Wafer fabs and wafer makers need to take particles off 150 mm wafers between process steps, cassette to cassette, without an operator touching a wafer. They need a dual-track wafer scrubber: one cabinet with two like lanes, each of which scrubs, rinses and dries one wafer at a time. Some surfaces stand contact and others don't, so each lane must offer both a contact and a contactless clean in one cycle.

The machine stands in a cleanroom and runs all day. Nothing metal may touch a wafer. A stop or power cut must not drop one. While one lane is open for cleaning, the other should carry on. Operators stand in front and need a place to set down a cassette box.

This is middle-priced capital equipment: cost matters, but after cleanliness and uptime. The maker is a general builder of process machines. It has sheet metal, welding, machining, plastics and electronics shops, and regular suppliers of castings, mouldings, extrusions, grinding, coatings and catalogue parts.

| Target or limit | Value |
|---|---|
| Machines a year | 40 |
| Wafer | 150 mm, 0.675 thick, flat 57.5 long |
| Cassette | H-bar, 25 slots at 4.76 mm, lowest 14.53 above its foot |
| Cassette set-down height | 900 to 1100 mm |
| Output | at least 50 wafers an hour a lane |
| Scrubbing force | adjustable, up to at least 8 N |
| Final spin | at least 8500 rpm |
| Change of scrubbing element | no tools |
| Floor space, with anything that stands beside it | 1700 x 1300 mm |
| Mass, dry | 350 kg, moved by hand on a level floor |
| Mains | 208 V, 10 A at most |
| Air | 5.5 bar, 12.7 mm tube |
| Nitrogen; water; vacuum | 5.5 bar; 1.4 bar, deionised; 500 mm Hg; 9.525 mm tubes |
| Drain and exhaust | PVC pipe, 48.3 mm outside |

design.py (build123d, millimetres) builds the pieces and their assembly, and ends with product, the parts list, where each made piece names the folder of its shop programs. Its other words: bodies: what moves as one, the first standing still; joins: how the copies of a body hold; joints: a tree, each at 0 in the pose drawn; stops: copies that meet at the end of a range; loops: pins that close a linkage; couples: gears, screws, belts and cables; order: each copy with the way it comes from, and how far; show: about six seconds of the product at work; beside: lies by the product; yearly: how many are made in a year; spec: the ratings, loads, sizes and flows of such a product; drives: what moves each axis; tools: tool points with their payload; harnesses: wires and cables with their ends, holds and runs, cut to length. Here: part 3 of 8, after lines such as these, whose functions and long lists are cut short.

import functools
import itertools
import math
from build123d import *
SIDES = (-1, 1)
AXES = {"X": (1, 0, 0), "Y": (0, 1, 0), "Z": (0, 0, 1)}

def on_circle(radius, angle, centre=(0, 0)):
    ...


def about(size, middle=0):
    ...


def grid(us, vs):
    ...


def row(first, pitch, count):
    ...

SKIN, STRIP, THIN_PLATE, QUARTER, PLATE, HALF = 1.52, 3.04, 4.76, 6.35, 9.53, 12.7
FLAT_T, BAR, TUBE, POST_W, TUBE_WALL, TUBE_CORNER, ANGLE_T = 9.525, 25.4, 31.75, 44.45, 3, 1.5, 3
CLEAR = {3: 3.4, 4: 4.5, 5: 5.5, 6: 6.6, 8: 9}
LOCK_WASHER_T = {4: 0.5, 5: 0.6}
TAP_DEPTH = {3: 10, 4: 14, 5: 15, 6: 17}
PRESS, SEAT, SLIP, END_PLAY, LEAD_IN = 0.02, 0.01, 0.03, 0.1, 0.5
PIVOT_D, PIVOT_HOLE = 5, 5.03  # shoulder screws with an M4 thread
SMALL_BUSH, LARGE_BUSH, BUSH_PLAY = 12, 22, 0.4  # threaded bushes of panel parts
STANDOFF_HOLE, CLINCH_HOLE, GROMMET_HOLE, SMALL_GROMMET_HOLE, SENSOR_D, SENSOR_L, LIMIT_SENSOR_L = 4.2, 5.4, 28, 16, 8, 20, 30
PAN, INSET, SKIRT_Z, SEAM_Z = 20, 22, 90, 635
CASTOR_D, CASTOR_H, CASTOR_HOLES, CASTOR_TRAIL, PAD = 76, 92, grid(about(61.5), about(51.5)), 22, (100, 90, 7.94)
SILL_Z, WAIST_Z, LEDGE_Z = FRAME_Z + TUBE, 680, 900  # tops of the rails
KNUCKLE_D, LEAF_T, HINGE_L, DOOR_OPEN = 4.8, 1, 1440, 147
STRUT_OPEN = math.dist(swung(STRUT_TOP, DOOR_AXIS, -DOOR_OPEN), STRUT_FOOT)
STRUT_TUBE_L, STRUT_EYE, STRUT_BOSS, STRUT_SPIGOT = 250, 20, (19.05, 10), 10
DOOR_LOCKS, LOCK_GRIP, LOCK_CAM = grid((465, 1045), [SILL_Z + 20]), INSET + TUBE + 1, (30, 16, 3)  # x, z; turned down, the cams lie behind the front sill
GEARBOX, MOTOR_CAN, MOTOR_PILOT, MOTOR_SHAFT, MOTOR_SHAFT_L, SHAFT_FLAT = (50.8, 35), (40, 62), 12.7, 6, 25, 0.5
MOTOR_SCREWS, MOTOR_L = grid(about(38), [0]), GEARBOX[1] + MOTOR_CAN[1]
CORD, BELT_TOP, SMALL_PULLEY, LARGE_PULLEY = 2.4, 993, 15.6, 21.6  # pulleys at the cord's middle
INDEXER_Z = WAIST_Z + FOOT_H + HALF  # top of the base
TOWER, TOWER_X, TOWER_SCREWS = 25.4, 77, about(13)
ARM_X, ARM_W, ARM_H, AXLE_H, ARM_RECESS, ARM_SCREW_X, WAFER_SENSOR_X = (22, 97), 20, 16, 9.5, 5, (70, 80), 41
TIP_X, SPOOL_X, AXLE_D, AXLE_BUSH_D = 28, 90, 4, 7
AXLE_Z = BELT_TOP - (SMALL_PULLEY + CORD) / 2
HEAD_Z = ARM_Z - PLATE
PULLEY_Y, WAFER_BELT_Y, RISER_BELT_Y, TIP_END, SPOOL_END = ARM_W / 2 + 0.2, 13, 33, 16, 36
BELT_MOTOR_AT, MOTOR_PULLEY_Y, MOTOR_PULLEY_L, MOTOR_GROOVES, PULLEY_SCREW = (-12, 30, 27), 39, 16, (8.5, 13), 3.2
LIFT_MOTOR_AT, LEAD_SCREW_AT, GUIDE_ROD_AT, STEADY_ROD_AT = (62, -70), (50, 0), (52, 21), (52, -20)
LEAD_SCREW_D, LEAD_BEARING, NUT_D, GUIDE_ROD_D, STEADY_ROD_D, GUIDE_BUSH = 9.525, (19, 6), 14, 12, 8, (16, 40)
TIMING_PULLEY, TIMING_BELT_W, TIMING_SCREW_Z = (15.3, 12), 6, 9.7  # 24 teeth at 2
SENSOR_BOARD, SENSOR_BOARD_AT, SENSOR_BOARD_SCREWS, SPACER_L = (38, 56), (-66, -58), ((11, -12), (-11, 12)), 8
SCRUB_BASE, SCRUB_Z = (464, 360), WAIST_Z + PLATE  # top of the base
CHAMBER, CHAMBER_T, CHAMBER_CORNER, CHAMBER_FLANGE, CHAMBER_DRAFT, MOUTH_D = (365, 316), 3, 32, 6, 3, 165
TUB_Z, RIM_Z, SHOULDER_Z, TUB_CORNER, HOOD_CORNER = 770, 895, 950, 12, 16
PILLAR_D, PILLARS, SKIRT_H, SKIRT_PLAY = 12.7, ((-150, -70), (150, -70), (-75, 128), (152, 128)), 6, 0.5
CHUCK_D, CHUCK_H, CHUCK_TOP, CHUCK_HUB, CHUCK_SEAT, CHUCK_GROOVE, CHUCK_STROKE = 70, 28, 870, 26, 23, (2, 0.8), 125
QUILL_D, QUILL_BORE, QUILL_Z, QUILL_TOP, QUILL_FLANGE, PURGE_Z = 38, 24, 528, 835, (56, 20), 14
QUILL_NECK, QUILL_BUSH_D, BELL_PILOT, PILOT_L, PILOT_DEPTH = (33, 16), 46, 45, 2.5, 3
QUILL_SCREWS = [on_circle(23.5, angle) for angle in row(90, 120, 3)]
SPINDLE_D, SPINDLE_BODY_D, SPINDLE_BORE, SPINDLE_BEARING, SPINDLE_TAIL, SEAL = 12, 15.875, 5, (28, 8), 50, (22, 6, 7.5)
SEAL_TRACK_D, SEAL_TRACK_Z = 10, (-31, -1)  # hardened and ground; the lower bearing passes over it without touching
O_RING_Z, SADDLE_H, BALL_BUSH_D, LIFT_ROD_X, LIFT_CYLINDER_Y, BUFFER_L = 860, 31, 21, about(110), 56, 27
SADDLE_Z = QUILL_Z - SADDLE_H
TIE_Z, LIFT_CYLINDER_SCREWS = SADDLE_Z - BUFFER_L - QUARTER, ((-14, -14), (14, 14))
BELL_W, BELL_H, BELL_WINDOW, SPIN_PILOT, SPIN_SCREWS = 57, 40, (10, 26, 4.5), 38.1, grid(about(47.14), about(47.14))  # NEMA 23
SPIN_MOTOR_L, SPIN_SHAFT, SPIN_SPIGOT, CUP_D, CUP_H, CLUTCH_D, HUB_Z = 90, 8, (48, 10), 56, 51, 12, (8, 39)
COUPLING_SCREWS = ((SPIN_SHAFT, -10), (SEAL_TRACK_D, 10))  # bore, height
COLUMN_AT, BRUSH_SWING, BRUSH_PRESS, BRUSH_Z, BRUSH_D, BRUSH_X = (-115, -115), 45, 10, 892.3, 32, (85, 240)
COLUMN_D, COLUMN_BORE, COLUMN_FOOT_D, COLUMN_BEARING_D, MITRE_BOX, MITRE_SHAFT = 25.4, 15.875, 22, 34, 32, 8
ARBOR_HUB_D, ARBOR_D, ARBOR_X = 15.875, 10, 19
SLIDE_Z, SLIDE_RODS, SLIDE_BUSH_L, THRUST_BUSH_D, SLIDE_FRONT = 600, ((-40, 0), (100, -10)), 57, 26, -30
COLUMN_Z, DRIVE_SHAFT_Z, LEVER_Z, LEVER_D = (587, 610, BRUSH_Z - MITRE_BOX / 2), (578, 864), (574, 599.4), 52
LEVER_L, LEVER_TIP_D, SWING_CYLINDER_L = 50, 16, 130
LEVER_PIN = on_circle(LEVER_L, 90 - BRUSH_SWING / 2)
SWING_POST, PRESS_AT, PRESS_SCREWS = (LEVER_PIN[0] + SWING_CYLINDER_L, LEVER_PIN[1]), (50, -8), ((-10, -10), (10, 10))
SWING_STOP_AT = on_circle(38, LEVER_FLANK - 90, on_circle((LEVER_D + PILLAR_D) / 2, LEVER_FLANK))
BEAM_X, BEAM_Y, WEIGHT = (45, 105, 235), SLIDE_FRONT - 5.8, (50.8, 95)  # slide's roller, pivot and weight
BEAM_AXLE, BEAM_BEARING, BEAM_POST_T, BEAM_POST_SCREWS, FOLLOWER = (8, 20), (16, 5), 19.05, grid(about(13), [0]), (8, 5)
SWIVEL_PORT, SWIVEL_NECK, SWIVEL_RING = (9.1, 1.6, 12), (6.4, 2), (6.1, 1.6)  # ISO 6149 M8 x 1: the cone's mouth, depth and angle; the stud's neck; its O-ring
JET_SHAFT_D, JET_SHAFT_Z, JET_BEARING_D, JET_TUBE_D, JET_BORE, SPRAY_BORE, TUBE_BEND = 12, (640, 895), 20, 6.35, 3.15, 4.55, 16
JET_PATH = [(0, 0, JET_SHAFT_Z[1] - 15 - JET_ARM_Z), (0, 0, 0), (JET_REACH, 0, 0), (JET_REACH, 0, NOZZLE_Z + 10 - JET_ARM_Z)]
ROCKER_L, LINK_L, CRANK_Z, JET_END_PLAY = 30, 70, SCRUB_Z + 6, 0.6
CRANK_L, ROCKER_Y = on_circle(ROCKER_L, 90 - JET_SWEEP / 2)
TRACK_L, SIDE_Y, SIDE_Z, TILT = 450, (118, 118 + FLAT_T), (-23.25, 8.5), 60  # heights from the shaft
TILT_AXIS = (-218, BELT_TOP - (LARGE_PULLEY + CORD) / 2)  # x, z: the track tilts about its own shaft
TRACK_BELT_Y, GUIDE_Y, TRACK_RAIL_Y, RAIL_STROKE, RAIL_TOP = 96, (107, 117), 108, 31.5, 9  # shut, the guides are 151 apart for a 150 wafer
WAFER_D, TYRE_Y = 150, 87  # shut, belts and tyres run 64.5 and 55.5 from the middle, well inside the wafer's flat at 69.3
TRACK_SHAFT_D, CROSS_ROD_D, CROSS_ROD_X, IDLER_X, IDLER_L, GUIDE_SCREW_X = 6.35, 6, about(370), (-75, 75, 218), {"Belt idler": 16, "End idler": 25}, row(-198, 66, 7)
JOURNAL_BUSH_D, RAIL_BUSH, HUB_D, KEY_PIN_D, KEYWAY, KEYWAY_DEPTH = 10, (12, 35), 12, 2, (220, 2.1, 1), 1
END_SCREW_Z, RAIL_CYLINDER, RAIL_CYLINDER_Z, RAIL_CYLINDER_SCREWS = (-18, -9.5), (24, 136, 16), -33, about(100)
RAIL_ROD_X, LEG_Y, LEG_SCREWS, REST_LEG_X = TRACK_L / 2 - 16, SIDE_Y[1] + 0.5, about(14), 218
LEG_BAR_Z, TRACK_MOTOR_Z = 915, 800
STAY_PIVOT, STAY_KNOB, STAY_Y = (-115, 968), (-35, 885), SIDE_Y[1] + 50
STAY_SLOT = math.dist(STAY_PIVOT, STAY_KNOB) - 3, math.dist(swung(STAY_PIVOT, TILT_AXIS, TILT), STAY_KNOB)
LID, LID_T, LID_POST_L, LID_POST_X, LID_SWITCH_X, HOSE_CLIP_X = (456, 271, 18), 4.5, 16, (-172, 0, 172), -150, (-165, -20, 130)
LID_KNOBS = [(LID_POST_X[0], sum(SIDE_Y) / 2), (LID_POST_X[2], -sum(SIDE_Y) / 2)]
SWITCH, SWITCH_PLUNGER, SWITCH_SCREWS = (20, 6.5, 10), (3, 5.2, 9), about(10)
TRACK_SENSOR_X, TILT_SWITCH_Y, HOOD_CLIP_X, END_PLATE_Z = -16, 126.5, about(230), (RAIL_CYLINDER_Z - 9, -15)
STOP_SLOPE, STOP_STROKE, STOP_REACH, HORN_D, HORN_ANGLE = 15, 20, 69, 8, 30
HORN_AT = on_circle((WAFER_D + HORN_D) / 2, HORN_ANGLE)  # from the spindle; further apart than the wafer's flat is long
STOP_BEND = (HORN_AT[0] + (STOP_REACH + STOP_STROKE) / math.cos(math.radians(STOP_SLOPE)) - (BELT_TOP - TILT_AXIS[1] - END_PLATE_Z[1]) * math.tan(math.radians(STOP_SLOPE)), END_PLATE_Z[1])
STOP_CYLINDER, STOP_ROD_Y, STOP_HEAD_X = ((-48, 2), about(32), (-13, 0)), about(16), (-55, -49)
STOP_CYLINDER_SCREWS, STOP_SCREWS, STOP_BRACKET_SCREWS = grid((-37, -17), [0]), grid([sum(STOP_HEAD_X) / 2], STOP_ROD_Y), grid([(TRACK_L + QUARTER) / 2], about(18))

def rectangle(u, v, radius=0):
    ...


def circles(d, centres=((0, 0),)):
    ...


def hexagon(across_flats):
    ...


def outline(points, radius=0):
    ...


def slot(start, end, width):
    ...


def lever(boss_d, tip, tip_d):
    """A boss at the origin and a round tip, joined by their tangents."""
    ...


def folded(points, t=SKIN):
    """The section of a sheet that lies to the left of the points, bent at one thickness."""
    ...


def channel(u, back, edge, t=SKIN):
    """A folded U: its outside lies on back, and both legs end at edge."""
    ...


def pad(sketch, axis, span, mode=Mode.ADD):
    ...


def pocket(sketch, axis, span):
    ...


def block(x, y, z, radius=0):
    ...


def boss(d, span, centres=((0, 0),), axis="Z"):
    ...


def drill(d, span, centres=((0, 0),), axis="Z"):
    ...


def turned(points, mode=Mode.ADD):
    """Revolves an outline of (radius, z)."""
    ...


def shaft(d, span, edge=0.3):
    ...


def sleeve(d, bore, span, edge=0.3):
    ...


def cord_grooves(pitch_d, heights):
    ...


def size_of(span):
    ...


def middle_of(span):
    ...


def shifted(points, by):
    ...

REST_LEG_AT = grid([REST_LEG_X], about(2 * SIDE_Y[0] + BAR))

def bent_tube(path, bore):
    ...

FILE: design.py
def make_spindle(stock=0):
    """z = 0 is the quill's foot. Vacuum enters between the seals and runs up the bore. stock: what is left on the tail for grinding."""
    nose, groove = CHUCK_TOP - CHUCK_H + CHUCK_SEAT - QUILL_Z, about(2, O_RING_Z - QUILL_Z)
    with BuildPart() as part:
        shaft(SPINDLE_D, (SEAL_TRACK_Z[1], nose), LEAD_IN)
        shaft(SEAL_TRACK_D + 2 * stock, (-SPINDLE_TAIL, 1), 2 * LEAD_IN)
        boss(SPINDLE_BODY_D, (SPINDLE_BEARING[1], QUILL_TOP - QUILL_Z - SPINDLE_BEARING[1]))
        revolve(Plane.XZ * rectangle((4.75, SPINDLE_D), groove), Axis.Z, mode=Mode.SUBTRACT)
        drill(SPINDLE_BORE, (-SPINDLE_TAIL, nose))
        drill(6, (-SPINDLE_TAIL, 10 - SPINDLE_TAIL))
        drill(3, (0, SPINDLE_D), [(0, -SADDLE_H / 2)], "X")
    return part.part


def make_saddle():
    through = (0, SADDLE_H)
    with BuildPart() as part:
        pad(outline([(-72, -16), (-34, -32), (34, -32), (72, -16), (72, 16), (14, 70), (-14, 70), (-72, 16)], 6), "Z", through)
        drill(SPINDLE_D + 2, through)
        for pilot, face, inward in ((BELL_PILOT, 0, 1), (QUILL_D, SADDLE_H, -1)):
            drill(pilot + SLIP, (face, face + inward * PILOT_DEPTH))
            drill(SEAL[0], (face, face + inward * (PILOT_DEPTH + SEAL[2])))
        drill(BALL_BUSH_D - SEAT, through, grid(LIFT_ROD_X, [0]))
        drill(CLEAR[5], through, [(0, LIFT_CYLINDER_Y)])
        drill(4, (SADDLE_H - TAP_DEPTH[4], SADDLE_H), QUILL_SCREWS)
        drill(4, (0, TAP_DEPTH[4]), SPIN_SCREWS)
        drill(3, (-32, 0), [(0, SADDLE_H / 2)], "Y")
        drill(5, (-32, -22), [(0, SADDLE_H / 2)], "Y")
    return part.part


def make_lift_buffer():
    with BuildPart() as part:
        sleeve(25, GUIDE_ROD_D - 0.1, (0, BUFFER_L))
    return part.part


def make_tie_plate():
    through = (0, QUARTER)
    with BuildPart() as part:
        pad(outline([(-68, -14), (-38, -14), (-38, 34), (38, 34), (38, -14), (68, -14), (68, 42), (30, 80), (-30, 80), (-68, 42)], 5), "Z", through)
        drill(CLEAR[6], through, grid(LIFT_ROD_X, [0]))
        drill(14, through, [(0, LIFT_CYLINDER_Y)])
        drill(CLEAR[4], through, shifted(LIFT_CYLINDER_SCREWS, (0, LIFT_CYLINDER_Y)))
    return part.part


def make_motor_bell():
    with BuildPart() as part:
        block(about(BELL_W), about(BELL_W), (0, BELL_H), 3)
        boss(BELL_PILOT, (0, BELL_H + PILOT_L))
        drill(SPIN_PILOT + 0.05, (0, BELL_H + PILOT_L))
        drill(CLEAR[4], (0, BELL_H), SPIN_SCREWS)
        pocket(rectangle(about(BELL_WINDOW[0]), about(BELL_WINDOW[1], BELL_H / 2), BELL_WINDOW[2]), "X", (0, BELL_W))
    return part.part


def make_clutch_cup():
    with BuildPart() as part:
        shaft(CUP_D, (0, CUP_H))
        drill(SPIN_SPIGOT[0] + 0.05, (THIN_PLATE, CUP_H))
        drill(MOTOR_PILOT + 0.1, (0, THIN_PLATE))
        drill(CLEAR[4], (0, THIN_PLATE), MOTOR_SCREWS)
        for axis in "XY":
            drill(4, (0, CUP_D), [(0, CUP_H - SPIN_SPIGOT[1] / 2)], axis)
        drill(6.5, (0, CUP_D), [(0, HUB_Z[0] + 8)], "X")  # for the key of the hub's screw
    return part.part


def make_clutch_hub():
    length = size_of(HUB_Z)
    with BuildPart() as part:
        sleeve(20, MOTOR_SHAFT + SLIP, (0, length))
        drill(CLUTCH_D, (length - 13, length))
        drill(4, (0, 20), [(0, 8)], "X")
    return part.part


# ======================================================================================================================
# Brush
# ======================================================================================================================
def make_column_bearing():
    with BuildPart() as part:
        shaft(COLUMN_BEARING_D + 0.06, (-20, 1), LEAD_IN)
        boss(COLUMN_BEARING_D + 8, (0, 60))
        drill(COLUMN_D + 0.1, (-20, 60))
    return part.part


def make_brush_column():
    foot, shoulder, top = [z - COLUMN_Z[0] for z in COLUMN_Z]
    with BuildPart() as part:
        shaft(COLUMN_FOOT_D, (foot, shoulder + 1), LEAD_IN)
        boss(COLUMN_D, (shoulder, top))
        drill(COLUMN_BORE, (foot, top))
        drill(4, (0, COLUMN_D), [(0, top - 5)], "Y")
    return part.part


def make_brush_drive_shaft():
    length = size_of(DRIVE_SHAFT_Z)
    with BuildPart() as part:
        boss(HALF, (0, length))
        for socket in ((0, 23), (length - 23, length)):
            drill(MOTOR_SHAFT + SLIP, socket)
        drill(3, (0, HALF), grid([0], (4, length - 4)), "X")
    return part.part


def make_brush_arbor():
    shoulder, end = BRUSH_X[0] - ARBOR_X, BRUSH_X[1] - ARBOR_X - 0.5
    with BuildPart() as part:
        boss(ARBOR_HUB_D, (0, shoulder))
        shaft(ARBOR_D, (0, end), LEAD_IN)
        drill(MITRE_SHAFT + SLIP, (0, 18))
        drill(6, (end - TAP_DEPTH[6], end))
        drill(4, (-ARBOR_HUB_D, 0), [(0, 8)], "X")
    return part.part


def make_brush_slide():
    through = (0, PLATE)
    with BuildPart() as part:
        pad(outline([(-55, SLIDE_FRONT), (70, SLIDE_FRONT), (116, -22), (162, 36), (162, 58), (132, 58), (60, 24), (-16, 24), (-16, 50), (-55, 50)], 6), "Z", through)
        drill(THRUST_BUSH_D, through)
        drill(BALL_BUSH_D - SEAT, through, SLIDE_RODS)
        drill(CLEAR[4], through, [PRESS_AT, SWING_POST])
        drill(CLEAR[6], through, [SWING_STOP_AT])  # wide for its M4, which sets the swing by 2 degrees each way
        drill(4, (SLIDE_FRONT, SLIDE_FRONT + 12), [(BEAM_X[0], PLATE / 2)], "Y")
    return part.part


def make_swing_lever():
    height = size_of(LEVER_Z)
    with BuildPart() as part:
        pad(lever(LEVER_D, LEVER_PIN, LEVER_TIP_D), "Z", (0, height))
        drill(COLUMN_FOOT_D + SLIP, (3, height))
        drill(MOTOR_PILOT + 0.1, (0, 3))
        drill(CLEAR[4], (0, height), MOTOR_SCREWS)
        drill(8, (height - 7, height), MOTOR_SCREWS)
        drill(4, (0, TAP_DEPTH[4]), [LEVER_PIN])
        drill(6, (-LEVER_D, 0), [(0, height - 6)], "Y")
        drill(5, (-LEVER_D, 0), [(0, DRIVE_SHAFT_Z[0] + 4 - LEVER_Z[0])], "Y")  # for the key of the drive shaft's screw
    return part.part


def make_cylinder_post():
    with BuildPart() as part:
        boss(PILLAR_D, (0, SLIDE_Z - LEVER_Z[0]))
        drill(4, (0, SLIDE_Z - LEVER_Z[0]))
    return part.part


def make_swing_stop():
    return make_cylinder_post()


def make_balance_beam():
    pin, _, weight = [x - BEAM_X[1] for x in BEAM_X]
    through = (0, THIN_PLATE)
    with BuildPart() as part:
        pad(slot((pin - 3, 0), (weight, 0), 18), "Y", through)
        drill(6, through, axis="Y")
        pocket(slot((pin - 1.5, 0), (pin + 1.5, 0), FOLLOWER[0] + 0.2), "Y", through)
        drill(CLEAR[6], through, [(weight, 0)], "Y")
    return part.part


def make_beam_post():
    """A ball bearing sits in each end of its bore; 14 apart, they take the twist of the counterweight."""
    top = WAIST_Z - SLIDE_Z - PLATE / 2
    with BuildPart() as part:
        block(about(BAR), about(BEAM_POST_T), (-BAR / 2, top))
        drill(BEAM_BEARING[0] - SEAT, about(BEAM_POST_T), axis="Y")
        drill(5, (top - TAP_DEPTH[5], top), BEAM_POST_SCREWS)
    return part.part


def make_counterweight():
    with BuildPart() as part:
        shaft(WEIGHT[0], (0, WEIGHT[1]), 1)
        drill(6, (0, TAP_DEPTH[6]))
        drill(6, (WEIGHT[1] - TAP_DEPTH[6], WEIGHT[1]))
    return part.part


# ======================================================================================================================
# Jet
# ======================================================================================================================
def make_jet_bearing():
    foot, top = JET_SHAFT_Z[0] + JET_END_PLAY - SCRUB_Z, CRANK_Z - SCRUB_Z
    with BuildPart() as part:
        shaft(JET_BEARING_D + 0.06, (foot, 1), LEAD_IN)
        boss(JET_BEARING_D + 5, (0, top))
        drill(JET_SHAFT_D + 0.1, (foot, top))
    return part.part


def make_jet_shaft():
    """Its foot is an ISO 6149-1 port, whose cone squeezes the swivel's O-ring."""
    length, shoulder, (mouth, depth, angle) = size_of(JET_SHAFT_Z), CRANK_Z + PLATE - JET_SHAFT_Z[0], SWIVEL_PORT
    root = mouth / 2 - depth * math.tan(math.radians(angle))
    with BuildPart() as part:
        shaft(JET_SHAFT_D, (0, shoulder + 1))
        boss(HALF, (shoulder, length))
        drill(JET_TUBE_D + 0.15, (0, length))
        drill(8, (0, 12))
        turned([(0, 0), (mouth / 2, 0), (root, depth), (0, depth + root)], Mode.SUBTRACT)
    return part.part


def make_jet_tube():
    return bent_tube(JET_PATH, JET_BORE)


def crank(bore, length):
    with BuildPart() as part:
        pad(lever(bore + 12, (length, 0), 12), "Z", (0, PLATE))
        drill(bore + SLIP, (0, PLATE))
        drill(4, (0, PLATE), [(length, 0)])
        drill(4, (-bore - 6, 0), [(0, PLATE / 2)], "X")
    return part.part


def make_jet_crank():
    return crank(MOTOR_SHAFT, CRANK_L)


def make_jet_rocker():
    return crank(JET_SHAFT_D, ROCKER_L)


def make_jet_link():
    with BuildPart() as part:
        pad(slot((0, 0), (LINK_L, 0), 12), "Z", (0, THIN_PLATE))
        drill(PIVOT_HOLE, (0, THIN_PLATE), grid((0, LINK_L), [0]))
    return part.part


# ======================================================================================================================
# Track: z = 0 is the height of its shaft
# ======================================================================================================================
LID_SWITCH_SCREWS, TRACK_SENSOR_SCREWS = shifted(grid(SWITCH_SCREWS, [2]), (LID_SWITCH_X, 0)), about(10)
TILT_SWITCH_Z, HOOD_SWITCH_Z = TILT_AXIS[1] + END_PLATE_Z[0] - SWITCH_PLUNGER[2], RIM_Z - SKIRT_H - SWITCH_PLUNGER[2]
STOP_PLACE = Pos(STOP_BEND[0], 0, STOP_BEND[1]) * Rot(0, STOP_SLOPE, 0)


def make_side_bar():
    across = about(FLAT_T)
    with BuildPart() as part:
        block(about(TRACK_L), across, SIDE_Z)
        drill(JOURNAL_BUSH_D, across, [(TILT_AXIS[0], 0)], "Y")
        drill(CLEAR[3], across, grid(CROSS_ROD_X, [0]), "Y")
        drill(4, across, grid((STAY_PIVOT[0], *HOSE_CLIP_X), [STAY_PIVOT[1] - TILT_AXIS[1]]), "Y")
        drill(3, across, LID_SWITCH_SCREWS, "Y")
        drill(4, (SIDE_Z[1] - 11, SIDE_Z[1]), grid(LID_POST_X, [0]))
        for side in SIDES:
            drill(4, (side * TRACK_L / 2, side * (TRACK_L / 2 - TAP_DEPTH[4])), grid([0], END_SCREW_Z), "X")
    return part.part


def make_end_plate():
    inner, outer = SIDE_Y[0] - 0.5, SIDE_Y[1]
    half = [(outer, END_PLATE_Z[0]), (outer, -4), (inner, -4), (inner, END_PLATE_Z[1])]
    with BuildPart() as part:
        pad(outline(half + [(-y, z) for y, z in half[::-1]], 1.5), "X", about(QUARTER))
        drill(CLEAR[4], about(QUARTER), grid(about(sum(SIDE_Y)), END_SCREW_Z) + grid(RAIL_CYLINDER_SCREWS, [RAIL_CYLINDER_Z]), "X")
        drill(3, (END_PLATE_Z[1] - TAP_DEPTH[3], END_PLATE_Z[1]), [(0, y) for _, y in STOP_BRACKET_SCREWS])
    return part.part


def make_stop_bracket():
    """Its slots set the wafer's place over the chuck."""
    (_, z), end = STOP_BEND, TRACK_L / 2 + QUARTER + 4
    with BuildPart() as part:
        pad(folded([on_circle(45, 180 - STOP_SLOPE, STOP_BEND), STOP_BEND, (end, z)], STRIP), "Y", STOP_CYLINDER[1])
        extrude(STOP_PLACE * circles(CLEAR[3], STOP_CYLINDER_SCREWS), STRIP, mode=Mode.SUBTRACT)
        for x, y in STOP_BRACKET_SCREWS:
            pocket(slot((x - 2, y), (x + 2, y), CLEAR[3]), "Z", (z, z + STRIP))
    return part.part


def make_wafer_stop():
    """The belts push the wafer into the two horns, which centre it on the spindle."""
    back, y = STOP_HEAD_X[1] + 1, HORN_AT[1]
    with BuildPart() as part:
        block((-STOP_REACH, back), about(2 * y + HORN_D), (0, QUARTER))
        boss(HORN_D, (0, QUARTER), grid([-STOP_REACH], about(2 * y)))
        pocket(rectangle((-2 * STOP_REACH, back - 11), about(2 * y - HORN_D), 4), "Z", (0, QUARTER))
        drill(CLEAR[3], (0, QUARTER), STOP_SCREWS)
    return part.part


TRACK_DRIVE_Y = LEG_Y + FLAT_T + 0.5  # where the drive's pulleys start

def make_track_shaft():
    length, width, radius = KEYWAY
    with BuildPart() as part:
        shaft(MOTOR_SHAFT, (-SIDE_Y[1] - 2, TRACK_DRIVE_Y + MOTOR_PULLEY_L))
        boss(TRACK_SHAFT_D, about(2 * (SIDE_Y[0] - END_PLAY)))
        pocket(rectangle(about(width), about(length), radius), "X", (TRACK_SHAFT_D / 2 - KEYWAY_DEPTH, TRACK_SHAFT_D))
    return part.part


def make_track_rail():
    end, across, ear = TRACK_L / 2 - 0.5, about(QUARTER), RAIL_CYLINDER_Z - 7
    with BuildPart() as part:
        pad(outline([(-end - 4, -13), (RAIL_ROD_X - 8, -13), (RAIL_ROD_X - 8, ear), (end, ear), (end, RAIL_TOP), (-end - 4, RAIL_TOP)], 3), "Y", across)
        drill(HUB_D + 0.2, across, [(TILT_AXIS[0], 0)], "Y")
        drill(RAIL_BUSH[0] - SEAT, across, grid(CROSS_ROD_X, [0]), "Y")
        drill(4, across, grid(IDLER_X, [0]), "Y")
        drill(CLEAR[3], across, [(RAIL_ROD_X, RAIL_CYLINDER_Z), *[(TRACK_SENSOR_X + x, 0) for x in TRACK_SENSOR_SCREWS]], "Y")
        drill(3, (RAIL_TOP - TAP_DEPTH[3], RAIL_TOP), grid(GUIDE_SCREW_X, [0]))
    return part.part


def make_wafer_guide():
    (face, back), end = [y - TRACK_RAIL_Y - QUARTER / 2 for y in GUIDE_Y], TRACK_L / 2 - 8
    with BuildPart() as part:
        pad(outline([(-end, back), (-end, face + 4), (20 - end, face), (end - 20, face), (end, face + 4), (end, back)], 1.5), "Z", (0, PLATE))
        drill(CLEAR[3], (0, PLATE), grid(GUIDE_SCREW_X, [0]))
    return part.part


def make_track_pulley():
    """z = 0 is its belt; the tyre further in takes the wafer from the indexer. The rail carries it along the shaft by its hub."""
    shoulder, tyre = TRACK_RAIL_Y - END_PLAY - TRACK_BELT_Y, TYRE_Y - TRACK_BELT_Y
    with BuildPart() as part:
        shaft(LARGE_PULLEY + 0.4, (tyre - 3, shoulder))
        shaft(HUB_D, (0, shoulder + 9))
        cord_grooves(LARGE_PULLEY, (tyre, 0))
        drill(TRACK_SHAFT_D + SLIP, (tyre - 3, shoulder + 9))
        drill(KEY_PIN_D - 2 * SEAT, (0, LARGE_PULLEY), [(0, 4.5)], "X")
    return part.part


def idler(pin_l, cords_y):
    length = pin_l - 2 * END_PLAY
    with BuildPart() as part:
        shaft(LARGE_PULLEY + 0.4, (6, length))
        boss(HUB_D, (0, length))
        cord_grooves(LARGE_PULLEY, [TRACK_RAIL_Y - END_PLAY - y for y in cords_y])
        drill(PIVOT_HOLE, (0, length))
    return part.part


def make_belt_idler():
    return idler(IDLER_L["Belt idler"], [TRACK_BELT_Y])


def make_end_idler():
    return idler(IDLER_L["End idler"], (TRACK_BELT_Y, TYRE_Y))


def leg(top):
    block(about(BAR), about(FLAT_T), (0, top - SCRUB_Z))
    drill(4, (0, TAP_DEPTH[4]), grid(LEG_SCREWS, [0]))


def make_hinge_leg():
    across = about(FLAT_T)
    with BuildPart() as part:
        leg(TILT_AXIS[1] + 10)
        drill(JOURNAL_BUSH_D + SLIP, across, [(0, TILT_AXIS[1] - SCRUB_Z)], "Y")
        drill(CLEAR[5], across, [(0, LEG_BAR_Z - SCRUB_Z)], "Y")
        drill(MOTOR_PILOT + 0.1, across, [(0, TRACK_MOTOR_Z - SCRUB_Z)], "Y")
        drill(CLEAR[4], across, [(0, TRACK_MOTOR_Z - SCRUB_Z + z) for z, _ in MOTOR_SCREWS], "Y")
    return part.part


def make_rest_leg():
    with BuildPart() as part:
        leg(TILT_AXIS[1] + SIDE_Z[0])
        drill(3, about(FLAT_T), [(TILT_SWITCH_Y - REST_LEG_AT[1][1] + x, TILT_SWITCH_Z - SCRUB_Z) for x in SWITCH_SCREWS], "Y")
    return part.part


def make_stay_post():
    with BuildPart() as part:
        leg(STAY_KNOB[1] + 12)
        drill(6, about(FLAT_T), [(0, STAY_KNOB[1] - SCRUB_Z)], "Y")
        drill(3, about(FLAT_T), grid(SWITCH_SCREWS, [HOOD_SWITCH_Z - SCRUB_Z]), "Y")
    return part.part


def make_leg_bar():
    with BuildPart() as part:
        block(about(HALF), about(2 * LEG_Y), about(HALF))
        for side in SIDES:
            drill(5, (side * LEG_Y, side * (LEG_Y - TAP_DEPTH[5])), axis="Y")
    return part.part


def make_stay():
    through = (0, THIN_PLATE)
    with BuildPart() as part:
        pad(slot((0, 0), (STAY_SLOT[1] + 2, 0), 18), "Z", through)
        drill(PIVOT_HOLE, through)
        pocket(slot((STAY_SLOT[0], 0), (STAY_SLOT[1] - 0.1, 0), 6.2), "Z", through)
    return part.part


def make_lid():
    with BuildPart() as part:
        pad(channel(about(LID[1]), LID_T, LID_T - LID[2], LID_T), "X", about(LID[0]))
        drill(5, (0, LID_T), LID_KNOBS)
    return part.part


# ======================================================================================================================
# Bought parts: fasteners, bearings and seals
# ======================================================================================================================
def make_cap_screw(d, length):
    head, key = {3: (5.5, 2.5), 4: (7, 3), 5: (8.5, 4), 6: (10, 5), 8: (13, 6)}[d]
    with BuildPart() as part:
        turned([(0, -length), (0.38 * d, -length), (d / 2, 0.12 * d - length), (d / 2, 0), (head / 2, 0), (head / 2, 0.9 * d), (0.45 * head, d), (0, d)])
        pocket(hexagon(key), "Z", (0.45 * d, d))
    return part.part


def make_button_screw(d, length):
    head, key = {3: (5.7, 2), 4: (7.6, 2.5), 5: (9.5, 3), 6: (10.5, 4)}[d]
    with BuildPart() as part:
        with BuildSketch(Plane.XZ):
            with BuildLine():
                rim = Polyline((0.62 * key, 0.55 * d), (0, 0.55 * d), (0, -length), (d / 2, -length), (d / 2, 0), (head / 2, 0), (head / 2, 0.08 * d))
                RadiusArc(rim @ 0, rim @ 1, 0.7 * head)
            make_face()
        revolve(axis=Axis.Z)
        pocket(hexagon(key), "Z", (0.22 * d, d))
    return part.part


def make_set_screw(d, length):
    with BuildPart() as part:
        shaft(d, (-length, 0), 0.1 * d)
        pocket(hexagon(d / 2), "Z", (-0.4 * min(length, 6), 0))
    return part.part


def make_shoulder_screw(d, length):
    thread = {5: 4, 8: 6}[d]
    with BuildPart() as part:
        shaft(d + 4, (0, 0.7 * d))
        boss(d, (-length, 0))
        boss(thread, (-length - 1.5 * thread, -length))
        pocket(hexagon(d / 2), "Z", (0.3 * d, d))
    return part.part


def make_sealing_screw():
    return make_button_screw(5, 12)


def make_thumb_screw():
    with BuildPart() as part:
        fluted_knob(16, (0, 3.5))
        boss(4, (-8, 0))
    return part.part


def make_weld_nut():
    with BuildPart() as part:
        pad(hexagon(11), "Z", (0, 5))
        drill(6, (0, 5))
    return part.part


def ring(d, bore, length):
    with BuildPart() as part:
        boss(d, (0, length))
        drill(bore, (0, length))
    return part.part


def pin(d, length):
    with BuildPart() as part:
        shaft(d, (0, length), min(0.1 * d, LEAD_IN))
    return part.part


def panel_nut(bush):
    with BuildPart() as part:
        pad(hexagon(bush + 4), "Z", (0, 3))
        drill(bush, (0, 3))
    return part.part


def make_small_panel_nut():
    return panel_nut(SMALL_BUSH)


def make_large_panel_nut():
    return panel_nut(LARGE_BUSH)


def make_clinch_nut():
    with BuildPart() as part:
        boss(7.9, (0, 2))
        boss(CLINCH_HOLE, (-0.9, 0))
        drill(4, (-1, 2))
    return part.part


def make_standoff(d, length):
    return ring(STANDOFF_HOLE, d, length)


def make_board_spacer():
    return ring(6, 3.2, SPACER_L)


def make_washer():
    with BuildPart() as part:
        boss(12, (0, 1))
        drill(4.3, (0, 1))
    return part.part


def make_lock_washer(d):
    """Under each earth lug. Its teeth are left out"""
    return ring(2 * d, d + 0.3, LOCK_WASHER_T[d])


def hexagon_post(length, bore):
    with BuildPart() as part:
        pad(hexagon(7), "Z", (0, length))
        boss(4, (-6, 0))
        drill(bore, (length - 10, length))
    return part.part


def make_lid_post():
    with BuildPart() as part:
        add(hexagon_post(LID_POST_L, 3.3))
        drill(6, (LID_POST_L - 2.2, LID_POST_L))
    return part.part


def make_stay_standoff():
    return hexagon_post(STAY_Y - SIDE_Y[1], 4)


def make_key_pin():
    return pin(KEY_PIN_D, 8)


def make_tip_axle():
    return pin(AXLE_D, 2 * TIP_END)


def make_spool_axle():
    return pin(AXLE_D, 70)


def make_guide_rod():
    return pin(GUIDE_ROD_D, 262)


def make_steady_rod():
    return pin(STEADY_ROD_D, 262)


def hanging_rod(length):
    with BuildPart() as part:
        shaft(GUIDE_ROD_D, (-length, 0), LEAD_IN)
        drill(6, (-15, 0))
        drill(6, (-length, 15 - length))
    return part.part


LIFT_ROD_L, SLIDE_ROD_L = WAIST_Z - TIE_Z - QUARTER, 95


def make_lift_rod():
    return hanging_rod(LIFT_ROD_L)


def make_slide_rod():
    return hanging_rod(SLIDE_ROD_L)


def make_cross_rod():
    with BuildPart() as part:
        shaft(CROSS_ROD_D, about(2 * SIDE_Y[0]))
        for side in SIDES:
            drill(3, (side * SIDE_Y[0], side * (SIDE_Y[0] - TAP_DEPTH[3])))
    return part.part


def make_axle_bush():
    return ring(AXLE_BUSH_D + PRESS, AXLE_D + SLIP, ARM_W)


def make_guide_bush():
    return ring(GUIDE_BUSH[0] + PRESS, GUIDE_ROD_D + 0.05, GUIDE_BUSH[1])


def make_rail_ball_bush():
    return ring(RAIL_BUSH[0], CROSS_ROD_D + SLIP, RAIL_BUSH[1])


def make_journal_bush():
    return ring(JOURNAL_BUSH_D, MOTOR_SHAFT + 0.05, 19.5)


def make_thrust_bush():
    return ring(THRUST_BUSH_D + PRESS, COLUMN_FOOT_D + 0.06, 10.5)


def make_ball_bush():
    return ring(BALL_BUSH_D, GUIDE_ROD_D + SLIP, 30)


def make_slide_ball_bush():
    return ring(BALL_BUSH_D, GUIDE_ROD_D + SLIP, SLIDE_BUSH_L)


def make_beam_bearing_outer():
    return ring(BEAM_BEARING[0], 11.1, BEAM_BEARING[1])


def make_beam_bearing_inner():
    return ring(10.6, BEAM_AXLE[0] - SEAT / 2, BEAM_BEARING[1])


def make_cam_follower():
    d, width = FOLLOWER
    with BuildPart() as part:
        boss(4, (-8, 0))
        boss(d - 1.5, (0, width + 2))
        shaft(d, (1, width + 1), 0.2)
        pocket(hexagon(2.5), "Z", (width, width + 2))
    return part.part


def make_lead_bearing_outer():
    return ring(LEAD_BEARING[0], 10.7, LEAD_BEARING[1])


def make_lead_bearing_inner():
    return ring(10.2, MOTOR_SHAFT, LEAD_BEARING[1])


def make_spindle_bearing_outer():
    return ring(SPINDLE_BEARING[0], 17.6, SPINDLE_BEARING[1])


def make_spindle_bearing_inner():
    return ring(17.1, SPINDLE_D - SEAT, SPINDLE_BEARING[1])


def make_wave_spring():
    return ring(SPINDLE_BEARING[0] - 0.2, 23, PILOT_DEPTH)


def make_roller_clutch():
    return ring(CLUTCH_D + PRESS, SPIN_SHAFT + SLIP, 12)


def make_retaining_ring():
    return ring(18, HUB_D - 0.06, 2)


def make_lip_seal():
    """Its thin lip lies along the spindle, and points to the air."""
    outer, bore = (SEAL[0] + 2 * PRESS) / 2, SEAL_TRACK_D / 2
    with BuildPart() as part:
        turned([(outer, 0), (outer, SEAL[1]), (outer - 1.5, SEAL[1]), (outer - 1.5, 1.5), (bore + 2, 1.5), (bore + 0.6, 3.5), (bore + 0.6, 5), (bore, 5), (bore, 3.2), (bore + 2, 0)])
    return part.part


def make_chuck_o_ring():
    with BuildPart() as part:
        Torus(5.5, 0.75)
    return part.part


def grommet(hole):
    bore, groove, lip = row(hole / 2 - 3, 3, 3)
    with BuildPart() as part:
        turned([(bore, -2), (lip, -2), (lip, 0), (groove, 0), (groove, SKIN), (lip, SKIN), (lip, SKIN + 2), (bore, SKIN + 2)])
    return part.part


def make_grommet():
    return grommet(GROMMET_HOLE)


def make_small_grommet():
    return grommet(SMALL_GROMMET_HOLE)


def make_hood_clip():
    """About the edge of the tub's flange. It springs over the hood's skirt, and bears under the flange; free, its jaws are 0.3 closer than both flanges."""
    outside, over, under = SKIRT_PLAY + CHAMBER_T + 0.2, CHAMBER_T - 0.3, -SKIRT_H - 0.5
    with BuildPart() as part:
        pad(folded([(-4, over), (outside, over), (outside, under), (-1.5, under), (-1.5, -CHAMBER_T)], 0.5), "X", about(12))
    return part.part


def make_tray_foot():
    with BuildPart() as part:
        turned([(0, 0), (0, -3), (4.5, -3), (5, 0)])
    return part.part


def fluted_knob(d, span):
    shaft(d, span, 1)
    drill(d / 7, span, [on_circle(0.53 * d, angle) for angle in row(0, 45, 8)])


def make_clamp_knob():
    with BuildPart() as part:
        fluted_knob(20, (0, 10))
        boss(6, (-12, 0))
    return part.part


def make_lid_knob():
    with BuildPart() as part:
        fluted_knob(13, (LID_T + 6, LID_T + 16))
        turned([(0, -8), (1.3, -8), (1.6, -7), (1.6, -2), (2.9, -0.4), (2.9, 0), (2.4, 0), (2.4, LID_T), (4, LID_T), (4, LID_T + 6), (0, LID_T + 6)])
    return part.part


# ======================================================================================================================
# Bought parts: castors, hinge and gas springs
# ======================================================================================================================
WHEEL_AT = (CASTOR_TRAIL, CASTOR_D / 2 - CASTOR_H)


def make_castor_fork():
    with BuildPart() as part:
        block(about(80), about(70), (-3, 0), 6)
        shaft(54, (-13, -2), 2)
        for cheek in about(31):
            pad(outline([(-22, -11), (24, -11), (WHEEL_AT[0] + 11, WHEEL_AT[1] - 10), (WHEEL_AT[0] - 8, WHEEL_AT[1] - 10)], 4), "Y", about(3, cheek))
        boss(8, about(40), [WHEEL_AT], "Y")
        drill(CLEAR[8], (-3, 0), CASTOR_HOLES)
    return part.part


def make_castor_wheel():
    with BuildPart() as part:
        boss(CASTOR_D, about(26), [WHEEL_AT], "Y")
        fillet(part.edges().filter_by(GeomType.CIRCLE), 6)
        drill(8.05, about(26), [WHEEL_AT], "Y")
    return part.part


def hinge_leaf(side):
    """side 1 is the fixed leaf, which has the pin."""
    radius, knuckles = KNUCKLE_D / 2, row(-HINGE_L / 2 + 20 + 20 * (1 - side), 80, HINGE_L // 80)
    with BuildPart() as part:
        block(about(HINGE_L), (radius + 0.3, PAN), (side * (radius - LEAF_T), side * radius))
        for x in knuckles:
            boss(KNUCKLE_D, about(39.6, x), axis="X")
            block(about(39.6, x), (0, 4), (side * (radius - LEAF_T), side * radius))
        if side > 0:
            boss(2.5, about(HINGE_L - 1), axis="X")
        else:
            drill(2.6, about(HINGE_L), axis="X")
    return part.part


def make_hinge_fixed_leaf():
    return hinge_leaf(1)


def make_hinge_door_leaf():
    return hinge_leaf(-1)


def make_door_lock():
    """Its face is z = 0, and its cam sits on the far end."""
    with BuildPart() as part:
        panel_bush(LARGE_BUSH, LOCK_GRIP)
        shaft(28, (0, 3), LEAD_IN)
        pocket(circles(15) - outline([on_circle(5, angle) for angle in row(90, 120, 3)]), "Z", (-5, 3))
        drill(5, (-LOCK_GRIP, 12 - LOCK_GRIP))
    return part.part


def make_lock_cam():
    length, width, t = LOCK_CAM
    with BuildPart() as part:
        pad(slot((0, 0), (length, 0), width), "Z", (0, t))
        drill(CLEAR[5], (0, t))
    return part.part


def make_gas_spring_tube():
    """From the door's eye down along -z."""
    eye = about(STRUT_EYE - 0.4)
    with BuildPart() as part:
        shaft(18, (-STRUT_TUBE_L, -16), 1.5)
        boss(10, (-16, 0))
        boss(16, eye, axis="X")
        drill(8.1, eye, axis="X")
        drill(15, (10 - STRUT_TUBE_L, -20))
        drill(8.1, (-STRUT_TUBE_L, -20))
    return part.part


def make_gas_spring_rod():
    """From the post's eye up along z. Its piston meets the end of the tube when the door is open."""
    piston, eye = STRUT_OPEN - STRUT_TUBE_L + 10, about(STRUT_EYE - 0.4)
    with BuildPart() as part:
        boss(8, (0, piston))
        boss(14.9, (piston, piston + 8))
        boss(16, eye, axis="X")
        drill(8.1, eye, axis="X")
    return part.part


# ======================================================================================================================
# Bought parts: motors, belts and cylinders
# ======================================================================================================================
@functools.cache
def gear_motor():
    with BuildPart() as part:
        shaft(GEARBOX[0], (-GEARBOX[1], 0), 1)
        shaft(MOTOR_CAN[0], (-MOTOR_L, -10), 1.5)
        boss(MOTOR_PILOT, (-MOTOR_L - 2, 2))
        revolve(Plane.XZ * rectangle(about(1, MOTOR_CAN[0] / 2), about(0.6, 14 - MOTOR_L)), Axis.Z, mode=Mode.SUBTRACT)  # seam of the end cap
        for x, y in grid(about(20), about(20)):  # slotted heads of the through bolts
            boss(5, (-MOTOR_L - 1.5, -MOTOR_L), [(x, y)])
            pocket(rectangle(about(6, x), about(0.8, y)), "Z", (-MOTOR_L - 1.5, -MOTOR_L - 0.6))
        pocket(circles(9) - circles(5), "Z", (-MOTOR_L - 2, -MOTOR_L - 1))  # the rear bearing
        drill(MOTOR_SHAFT + SLIP, (-12, 2))
        drill(4, (-10, 0), MOTOR_SCREWS)
    return part.part


@functools.cache
def gear_motor_shaft():
    with BuildPart() as part:
        shaft(MOTOR_SHAFT, (-11.9, MOTOR_SHAFT_L))
        pocket(rectangle((MOTOR_SHAFT / 2 - SHAFT_FLAT, MOTOR_SHAFT), about(MOTOR_SHAFT)), "Z", (4, MOTOR_SHAFT_L))
    return part.part


def make_spin_motor():
    with BuildPart() as part:
        block(about(BELL_W), about(BELL_W), (-5, 0), 3)
        shaft(54, (-SPIN_MOTOR_L, -1), 1)
        boss(SPIN_PILOT, (0, 2))
        boss(SPIN_SPIGOT[0], (-SPIN_MOTOR_L - SPIN_SPIGOT[1], -SPIN_MOTOR_L))
        drill(SPIN_SHAFT + SLIP, (-SPIN_MOTOR_L - SPIN_SPIGOT[1], 2))
        drill(CLEAR[4], (-5, 0), SPIN_SCREWS)
    return part.part


def make_spin_motor_shaft():
    with BuildPart() as part:
        shaft(SPIN_SHAFT, (-SPIN_MOTOR_L - 24, 19), LEAD_IN)
    return part.part


def make_spindle_coupling():
    with BuildPart() as part:
        sleeve(25, SPIN_SHAFT, about(30), LEAD_IN)
        drill(SEAL_TRACK_D, (0, 15))
        drill(4, (0, 13), [(0, z) for _, z in COUPLING_SCREWS], "X")
    return part.part


def make_mitre_gearbox():
    half = MITRE_BOX / 2
    with BuildPart() as part:
        block(*[about(MITRE_BOX)] * 3, 3)
        boss(COLUMN_BORE - 0.075, (-half - 10, -half))
        drill(MOTOR_SHAFT + SLIP, (-half - 10, -4))
        drill(MITRE_SHAFT + SLIP, (3.4, half), axis="X")
    return part.part


def make_mitre_input():
    with BuildPart() as part:
        boss(MOTOR_SHAFT, (-42, -4.1))
        pocket(rectangle(about(MOTOR_SHAFT), (-MOTOR_SHAFT, SHAFT_FLAT - MOTOR_SHAFT / 2)), "Z", (-42, -28))
    return part.part


def make_mitre_output():
    with BuildPart() as part:
        boss(MITRE_SHAFT, (3.5, 34), axis="X")
        pocket(rectangle((20, 34), about(MITRE_SHAFT)), "Z", (MITRE_SHAFT / 2 - SHAFT_FLAT, MITRE_SHAFT))
    return part.part


def make_brush():
    with BuildPart() as part:
        sleeve(BRUSH_D, ARBOR_D + 0.1, (0, size_of(BRUSH_X)), 1)
    return part.part


def make_lead_screw():
    with BuildPart() as part:
        shaft(MOTOR_SHAFT + SEAT / 2, (-26, HEAD_Z - INDEXER_Z + LEAD_BEARING[1]))
        boss(LEAD_SCREW_D, (0, HEAD_Z - INDEXER_Z))
    return part.part


def make_lead_nut():
    with BuildPart() as part:
        boss(NUT_D, (0, 16))
        pad(hexagon(17), "Z", (-3, 0))
        drill(LEAD_SCREW_D + 0.05, (-3, 16))
    return part.part


def make_timing_pulley():
    d, length = TIMING_PULLEY
    with BuildPart() as part:
        turned([(3, 0), (9, 0), (9, 1), (d / 2, 1), (d / 2, 7.5), (9, 7.5), (9, length), (3, length)])
        drill(MOTOR_SHAFT + SLIP, (0, length))
        drill(3, (0, 9), [(0, TIMING_SCREW_Z)], "X")
    return part.part


def make_timing_belt():
    ends = (0, 0), (math.dist(LEAD_SCREW_AT, LIFT_MOTOR_AT), 0)
    with BuildPart() as part:
        pad(slot(*ends, TIMING_PULLEY[0] + 2.6), "Z", (0, TIMING_BELT_W))
        pocket(slot(*ends, TIMING_PULLEY[0]), "Z", (0, TIMING_BELT_W))
    return part.part


def round_belt(span, pitch_d=SMALL_PULLEY):
    """Round two like pulleys, at the origin and at x = span."""
    with BuildPart() as part:
        pad(circles(CORD, grid(about(pitch_d), [0])), "X", (0, span))
        for x, y in ((0, pitch_d / 2), (span, -pitch_d / 2)):
            revolve(Plane.YZ.offset(x) * circles(CORD, [(y, 0)]), Axis((x, 0, 0), AXES["Z"]), 180)
    return part.part


JACK_Z = INDEXER_Z + BELT_MOTOR_AT[2]


def make_wafer_belt():
    return round_belt(SPOOL_X - TIP_X)


def make_riser_belt():
    return round_belt(math.dist((TOWER_X, JACK_Z), (SPOOL_X, AXLE_Z)))


def make_left_jack_belt():
    return round_belt(TOWER_X + BELT_MOTOR_AT[0])


def make_right_jack_belt():
    return round_belt(TOWER_X - BELT_MOTOR_AT[0])


def make_track_drive_belt():
    return round_belt(TILT_AXIS[1] - TRACK_MOTOR_Z)


def make_track_belt():
    return round_belt(IDLER_X[-1] - TILT_AXIS[0], LARGE_PULLEY)


def make_pulley_tyre():
    with BuildPart() as part:
        Torus(LARGE_PULLEY / 2, CORD / 2)
    return part.part


PISTON_L, CYLINDER_END, PORT_D, PORT_L = 8, 10, 8, 8


def compact_cylinder(bore, side, stroke, rod, screws, ports):
    """Its front face is z = 0; the push-in ports stand on +x."""
    back = -stroke - PISTON_L - 2 * CYLINDER_END
    with BuildPart() as part:
        block(about(side), about(side), (back, 0), 3)
        boss(PORT_D, (0, side / 2 + PORT_L), grid([0], (back + 5, -5)[:ports]), "X")
        drill(bore, (back + CYLINDER_END, -CYLINDER_END))
        drill(rod + 0.05, (-CYLINDER_END, 0))
        drill(4, (-9, 0), screws)
    return part.part


def cylinder_rod(bore, stroke, rod, reach, thread):
    """Drawn in."""
    piston = -stroke - CYLINDER_END
    with BuildPart() as part:
        boss(bore - 0.1, (piston - PISTON_L, piston))
        boss(rod, (piston, reach))
        drill(thread, (reach - 12, reach))
    return part.part


LIFT_REACH, PRESS_REACH, PRESS_SWITCH_Z = SADDLE_Z - TIE_Z, SCRUB_Z - SLIDE_Z - PLATE, CYLINDER_END + BRUSH_PRESS + PISTON_L / 2


def make_lift_cylinder():
    return compact_cylinder(25, 40, CHUCK_STROKE, 10, LIFT_CYLINDER_SCREWS, 2)


def make_lift_cylinder_rod():
    return cylinder_rod(25, CHUCK_STROKE, 10, LIFT_REACH, 5)


def make_press_cylinder():
    return compact_cylinder(16, 29, BRUSH_PRESS, 8, PRESS_SCREWS, 1)


def make_press_cylinder_rod():
    return cylinder_rod(16, BRUSH_PRESS, 8, PRESS_REACH, 4)


RAIL_BORE_Y, RAIL_PORT_Y = (20, 20 + PISTON_L + RAIL_STROKE), (-62, -10)


def make_rail_cylinder():
    """About the axis of its two rods."""
    width, length, height = RAIL_CYLINDER
    back = TRACK_L / 2 - RAIL_ROD_X
    with BuildPart() as part:
        block((back - width, back), about(length), about(height))
        boss(PORT_D, (-height / 2 - PORT_L, 0), grid([0], RAIL_PORT_Y))
        for side in SIDES:
            drill(10, [side * y for y in RAIL_BORE_Y], axis="Y")
            drill(6.05, (side * RAIL_BORE_Y[1], side * length / 2), axis="Y")
        drill(4, (back - 8, back), grid(RAIL_CYLINDER_SCREWS, [0]), "X")
    return part.part


def make_rail_cylinder_rod():
    with BuildPart() as part:
        boss(9.9, (RAIL_BORE_Y[1] - PISTON_L, RAIL_BORE_Y[1]))
        boss(6, (RAIL_BORE_Y[1], TRACK_RAIL_Y))
        drill(3, (TRACK_RAIL_Y - 8, TRACK_RAIL_Y))
    return part.part


STOP_RODS, STOP_PISTON_X = grid(STOP_ROD_Y, [middle_of(STOP_CYLINDER[2])]), (-8 - PISTON_L, -8)


def make_stop_cylinder():
    front, back = STOP_CYLINDER[0]
    with BuildPart() as part:
        block(*STOP_CYLINDER)
        boss(PORT_D, (back, back + PORT_L), STOP_RODS, "X")
        drill(6, (STOP_PISTON_X[0] - STOP_STROKE, STOP_PISTON_X[1]), STOP_RODS, "X")
        drill(4.05, (front, STOP_PISTON_X[0]), STOP_RODS, "X")
        drill(3, (-8, 0), STOP_CYLINDER_SCREWS)
    return part.part


def make_stop_cylinder_rod():
    with BuildPart() as part:
        block(STOP_HEAD_X, *STOP_CYLINDER[1:])
        boss(4, (STOP_HEAD_X[1], STOP_PISTON_X[0]), STOP_RODS, "X")
        boss(5.9, STOP_PISTON_X, STOP_RODS, "X")
        drill(3, (-8, 0), STOP_SCREWS)
    return part.part


SWING_PORT_X = (-18, -82)


def make_swing_cylinder():
    with BuildPart() as part:
        boss(20, (-92, -12), axis="X")
        pad(slot((-12, 0), (0, 0), 12), "Z", about(7.8))
        boss(PORT_D, (-10 - PORT_L, 0), grid(SWING_PORT_X, [0]))
        drill(PIVOT_D + 0.05, about(8))
        drill(16, (-74, -26), axis="X")
        drill(6.05, (-92, -74), axis="X")
    return part.part


def make_swing_cylinder_rod():
    with BuildPart() as part:
        boss(15.9, (-26 - PISTON_L, -26), axis="X")
        boss(6, (4 - SWING_CYLINDER_L, -26), axis="X")
        boss(12, about(7.8), [(-SWING_CYLINDER_L, 0)])
        drill(PIVOT_D + 0.05, about(8), [(-SWING_CYLINDER_L, 0)])
    return part.part


# ======================================================================================================================
# Bought parts: electrics. Panel parts have their face on z = 0, and units their back.
# ======================================================================================================================
BUSH_L, BEHIND = 7, 22


def panel_bush(bush, behind=BEHIND):
    boss(bush, (-BUSH_L, 0))
    boss(bush - 1.5, (-behind, -BUSH_L))


def make_stop_button_body():
    with BuildPart() as part:
        panel_bush(LARGE_BUSH)
        shaft(30, (0, 13), 1)
        drill(16, (0, 9))
        drill(12.1, (9, 13))
    return part.part


def make_stop_button():
    with BuildPart() as part:
        boss(40, (20, 32))
        fillet(part.edges().sort_by(Axis.Z)[-1], 3)
        boss(12, (9, 20))
        boss(15.8, (5, 9))
    return part.part


def make_power_key():
    with BuildPart() as part:
        panel_bush(SMALL_BUSH)
        block(about(25), about(19), (0, 3), 1)
        block(about(21), about(15), (3, 9), 1)
    return part.part


def make_program_lock():
    with BuildPart() as part:
        panel_bush(SMALL_BUSH)
        fluted_knob(19, (0, 14))
    return part.part


def make_key_switch():
    with BuildPart() as part:
        panel_bush(LARGE_BUSH)
        shaft(44, (0, 7), 2)
        shaft(28, (5, 22), 2)
    return part.part


def make_selector():
    with BuildPart() as part:
        panel_bush(LARGE_BUSH)
        shaft(40, (0, 8), 2)
        block(about(46), about(12), (6, 20), 4)
    return part.part


def make_pilot_lamp():
    with BuildPart() as part:
        boss(10, (0, 9))
        fillet(part.edges().sort_by(Axis.Z)[-1], 4)
        boss(15, (0, 2))
        panel_bush(SMALL_BUSH)
    return part.part


def make_blanking_plug():
    with BuildPart() as part:
        shaft(22, (0, 1.5), LEAD_IN)
        boss(SMALL_BUSH, (-BUSH_L, 0))
    return part.part


def make_buzzer():
    with BuildPart() as part:
        panel_bush(LARGE_BUSH)
        shaft(30, (0, 26), 1.5)
        drill(8, (22, 26))
    return part.part


FUSE_BEHIND = 36
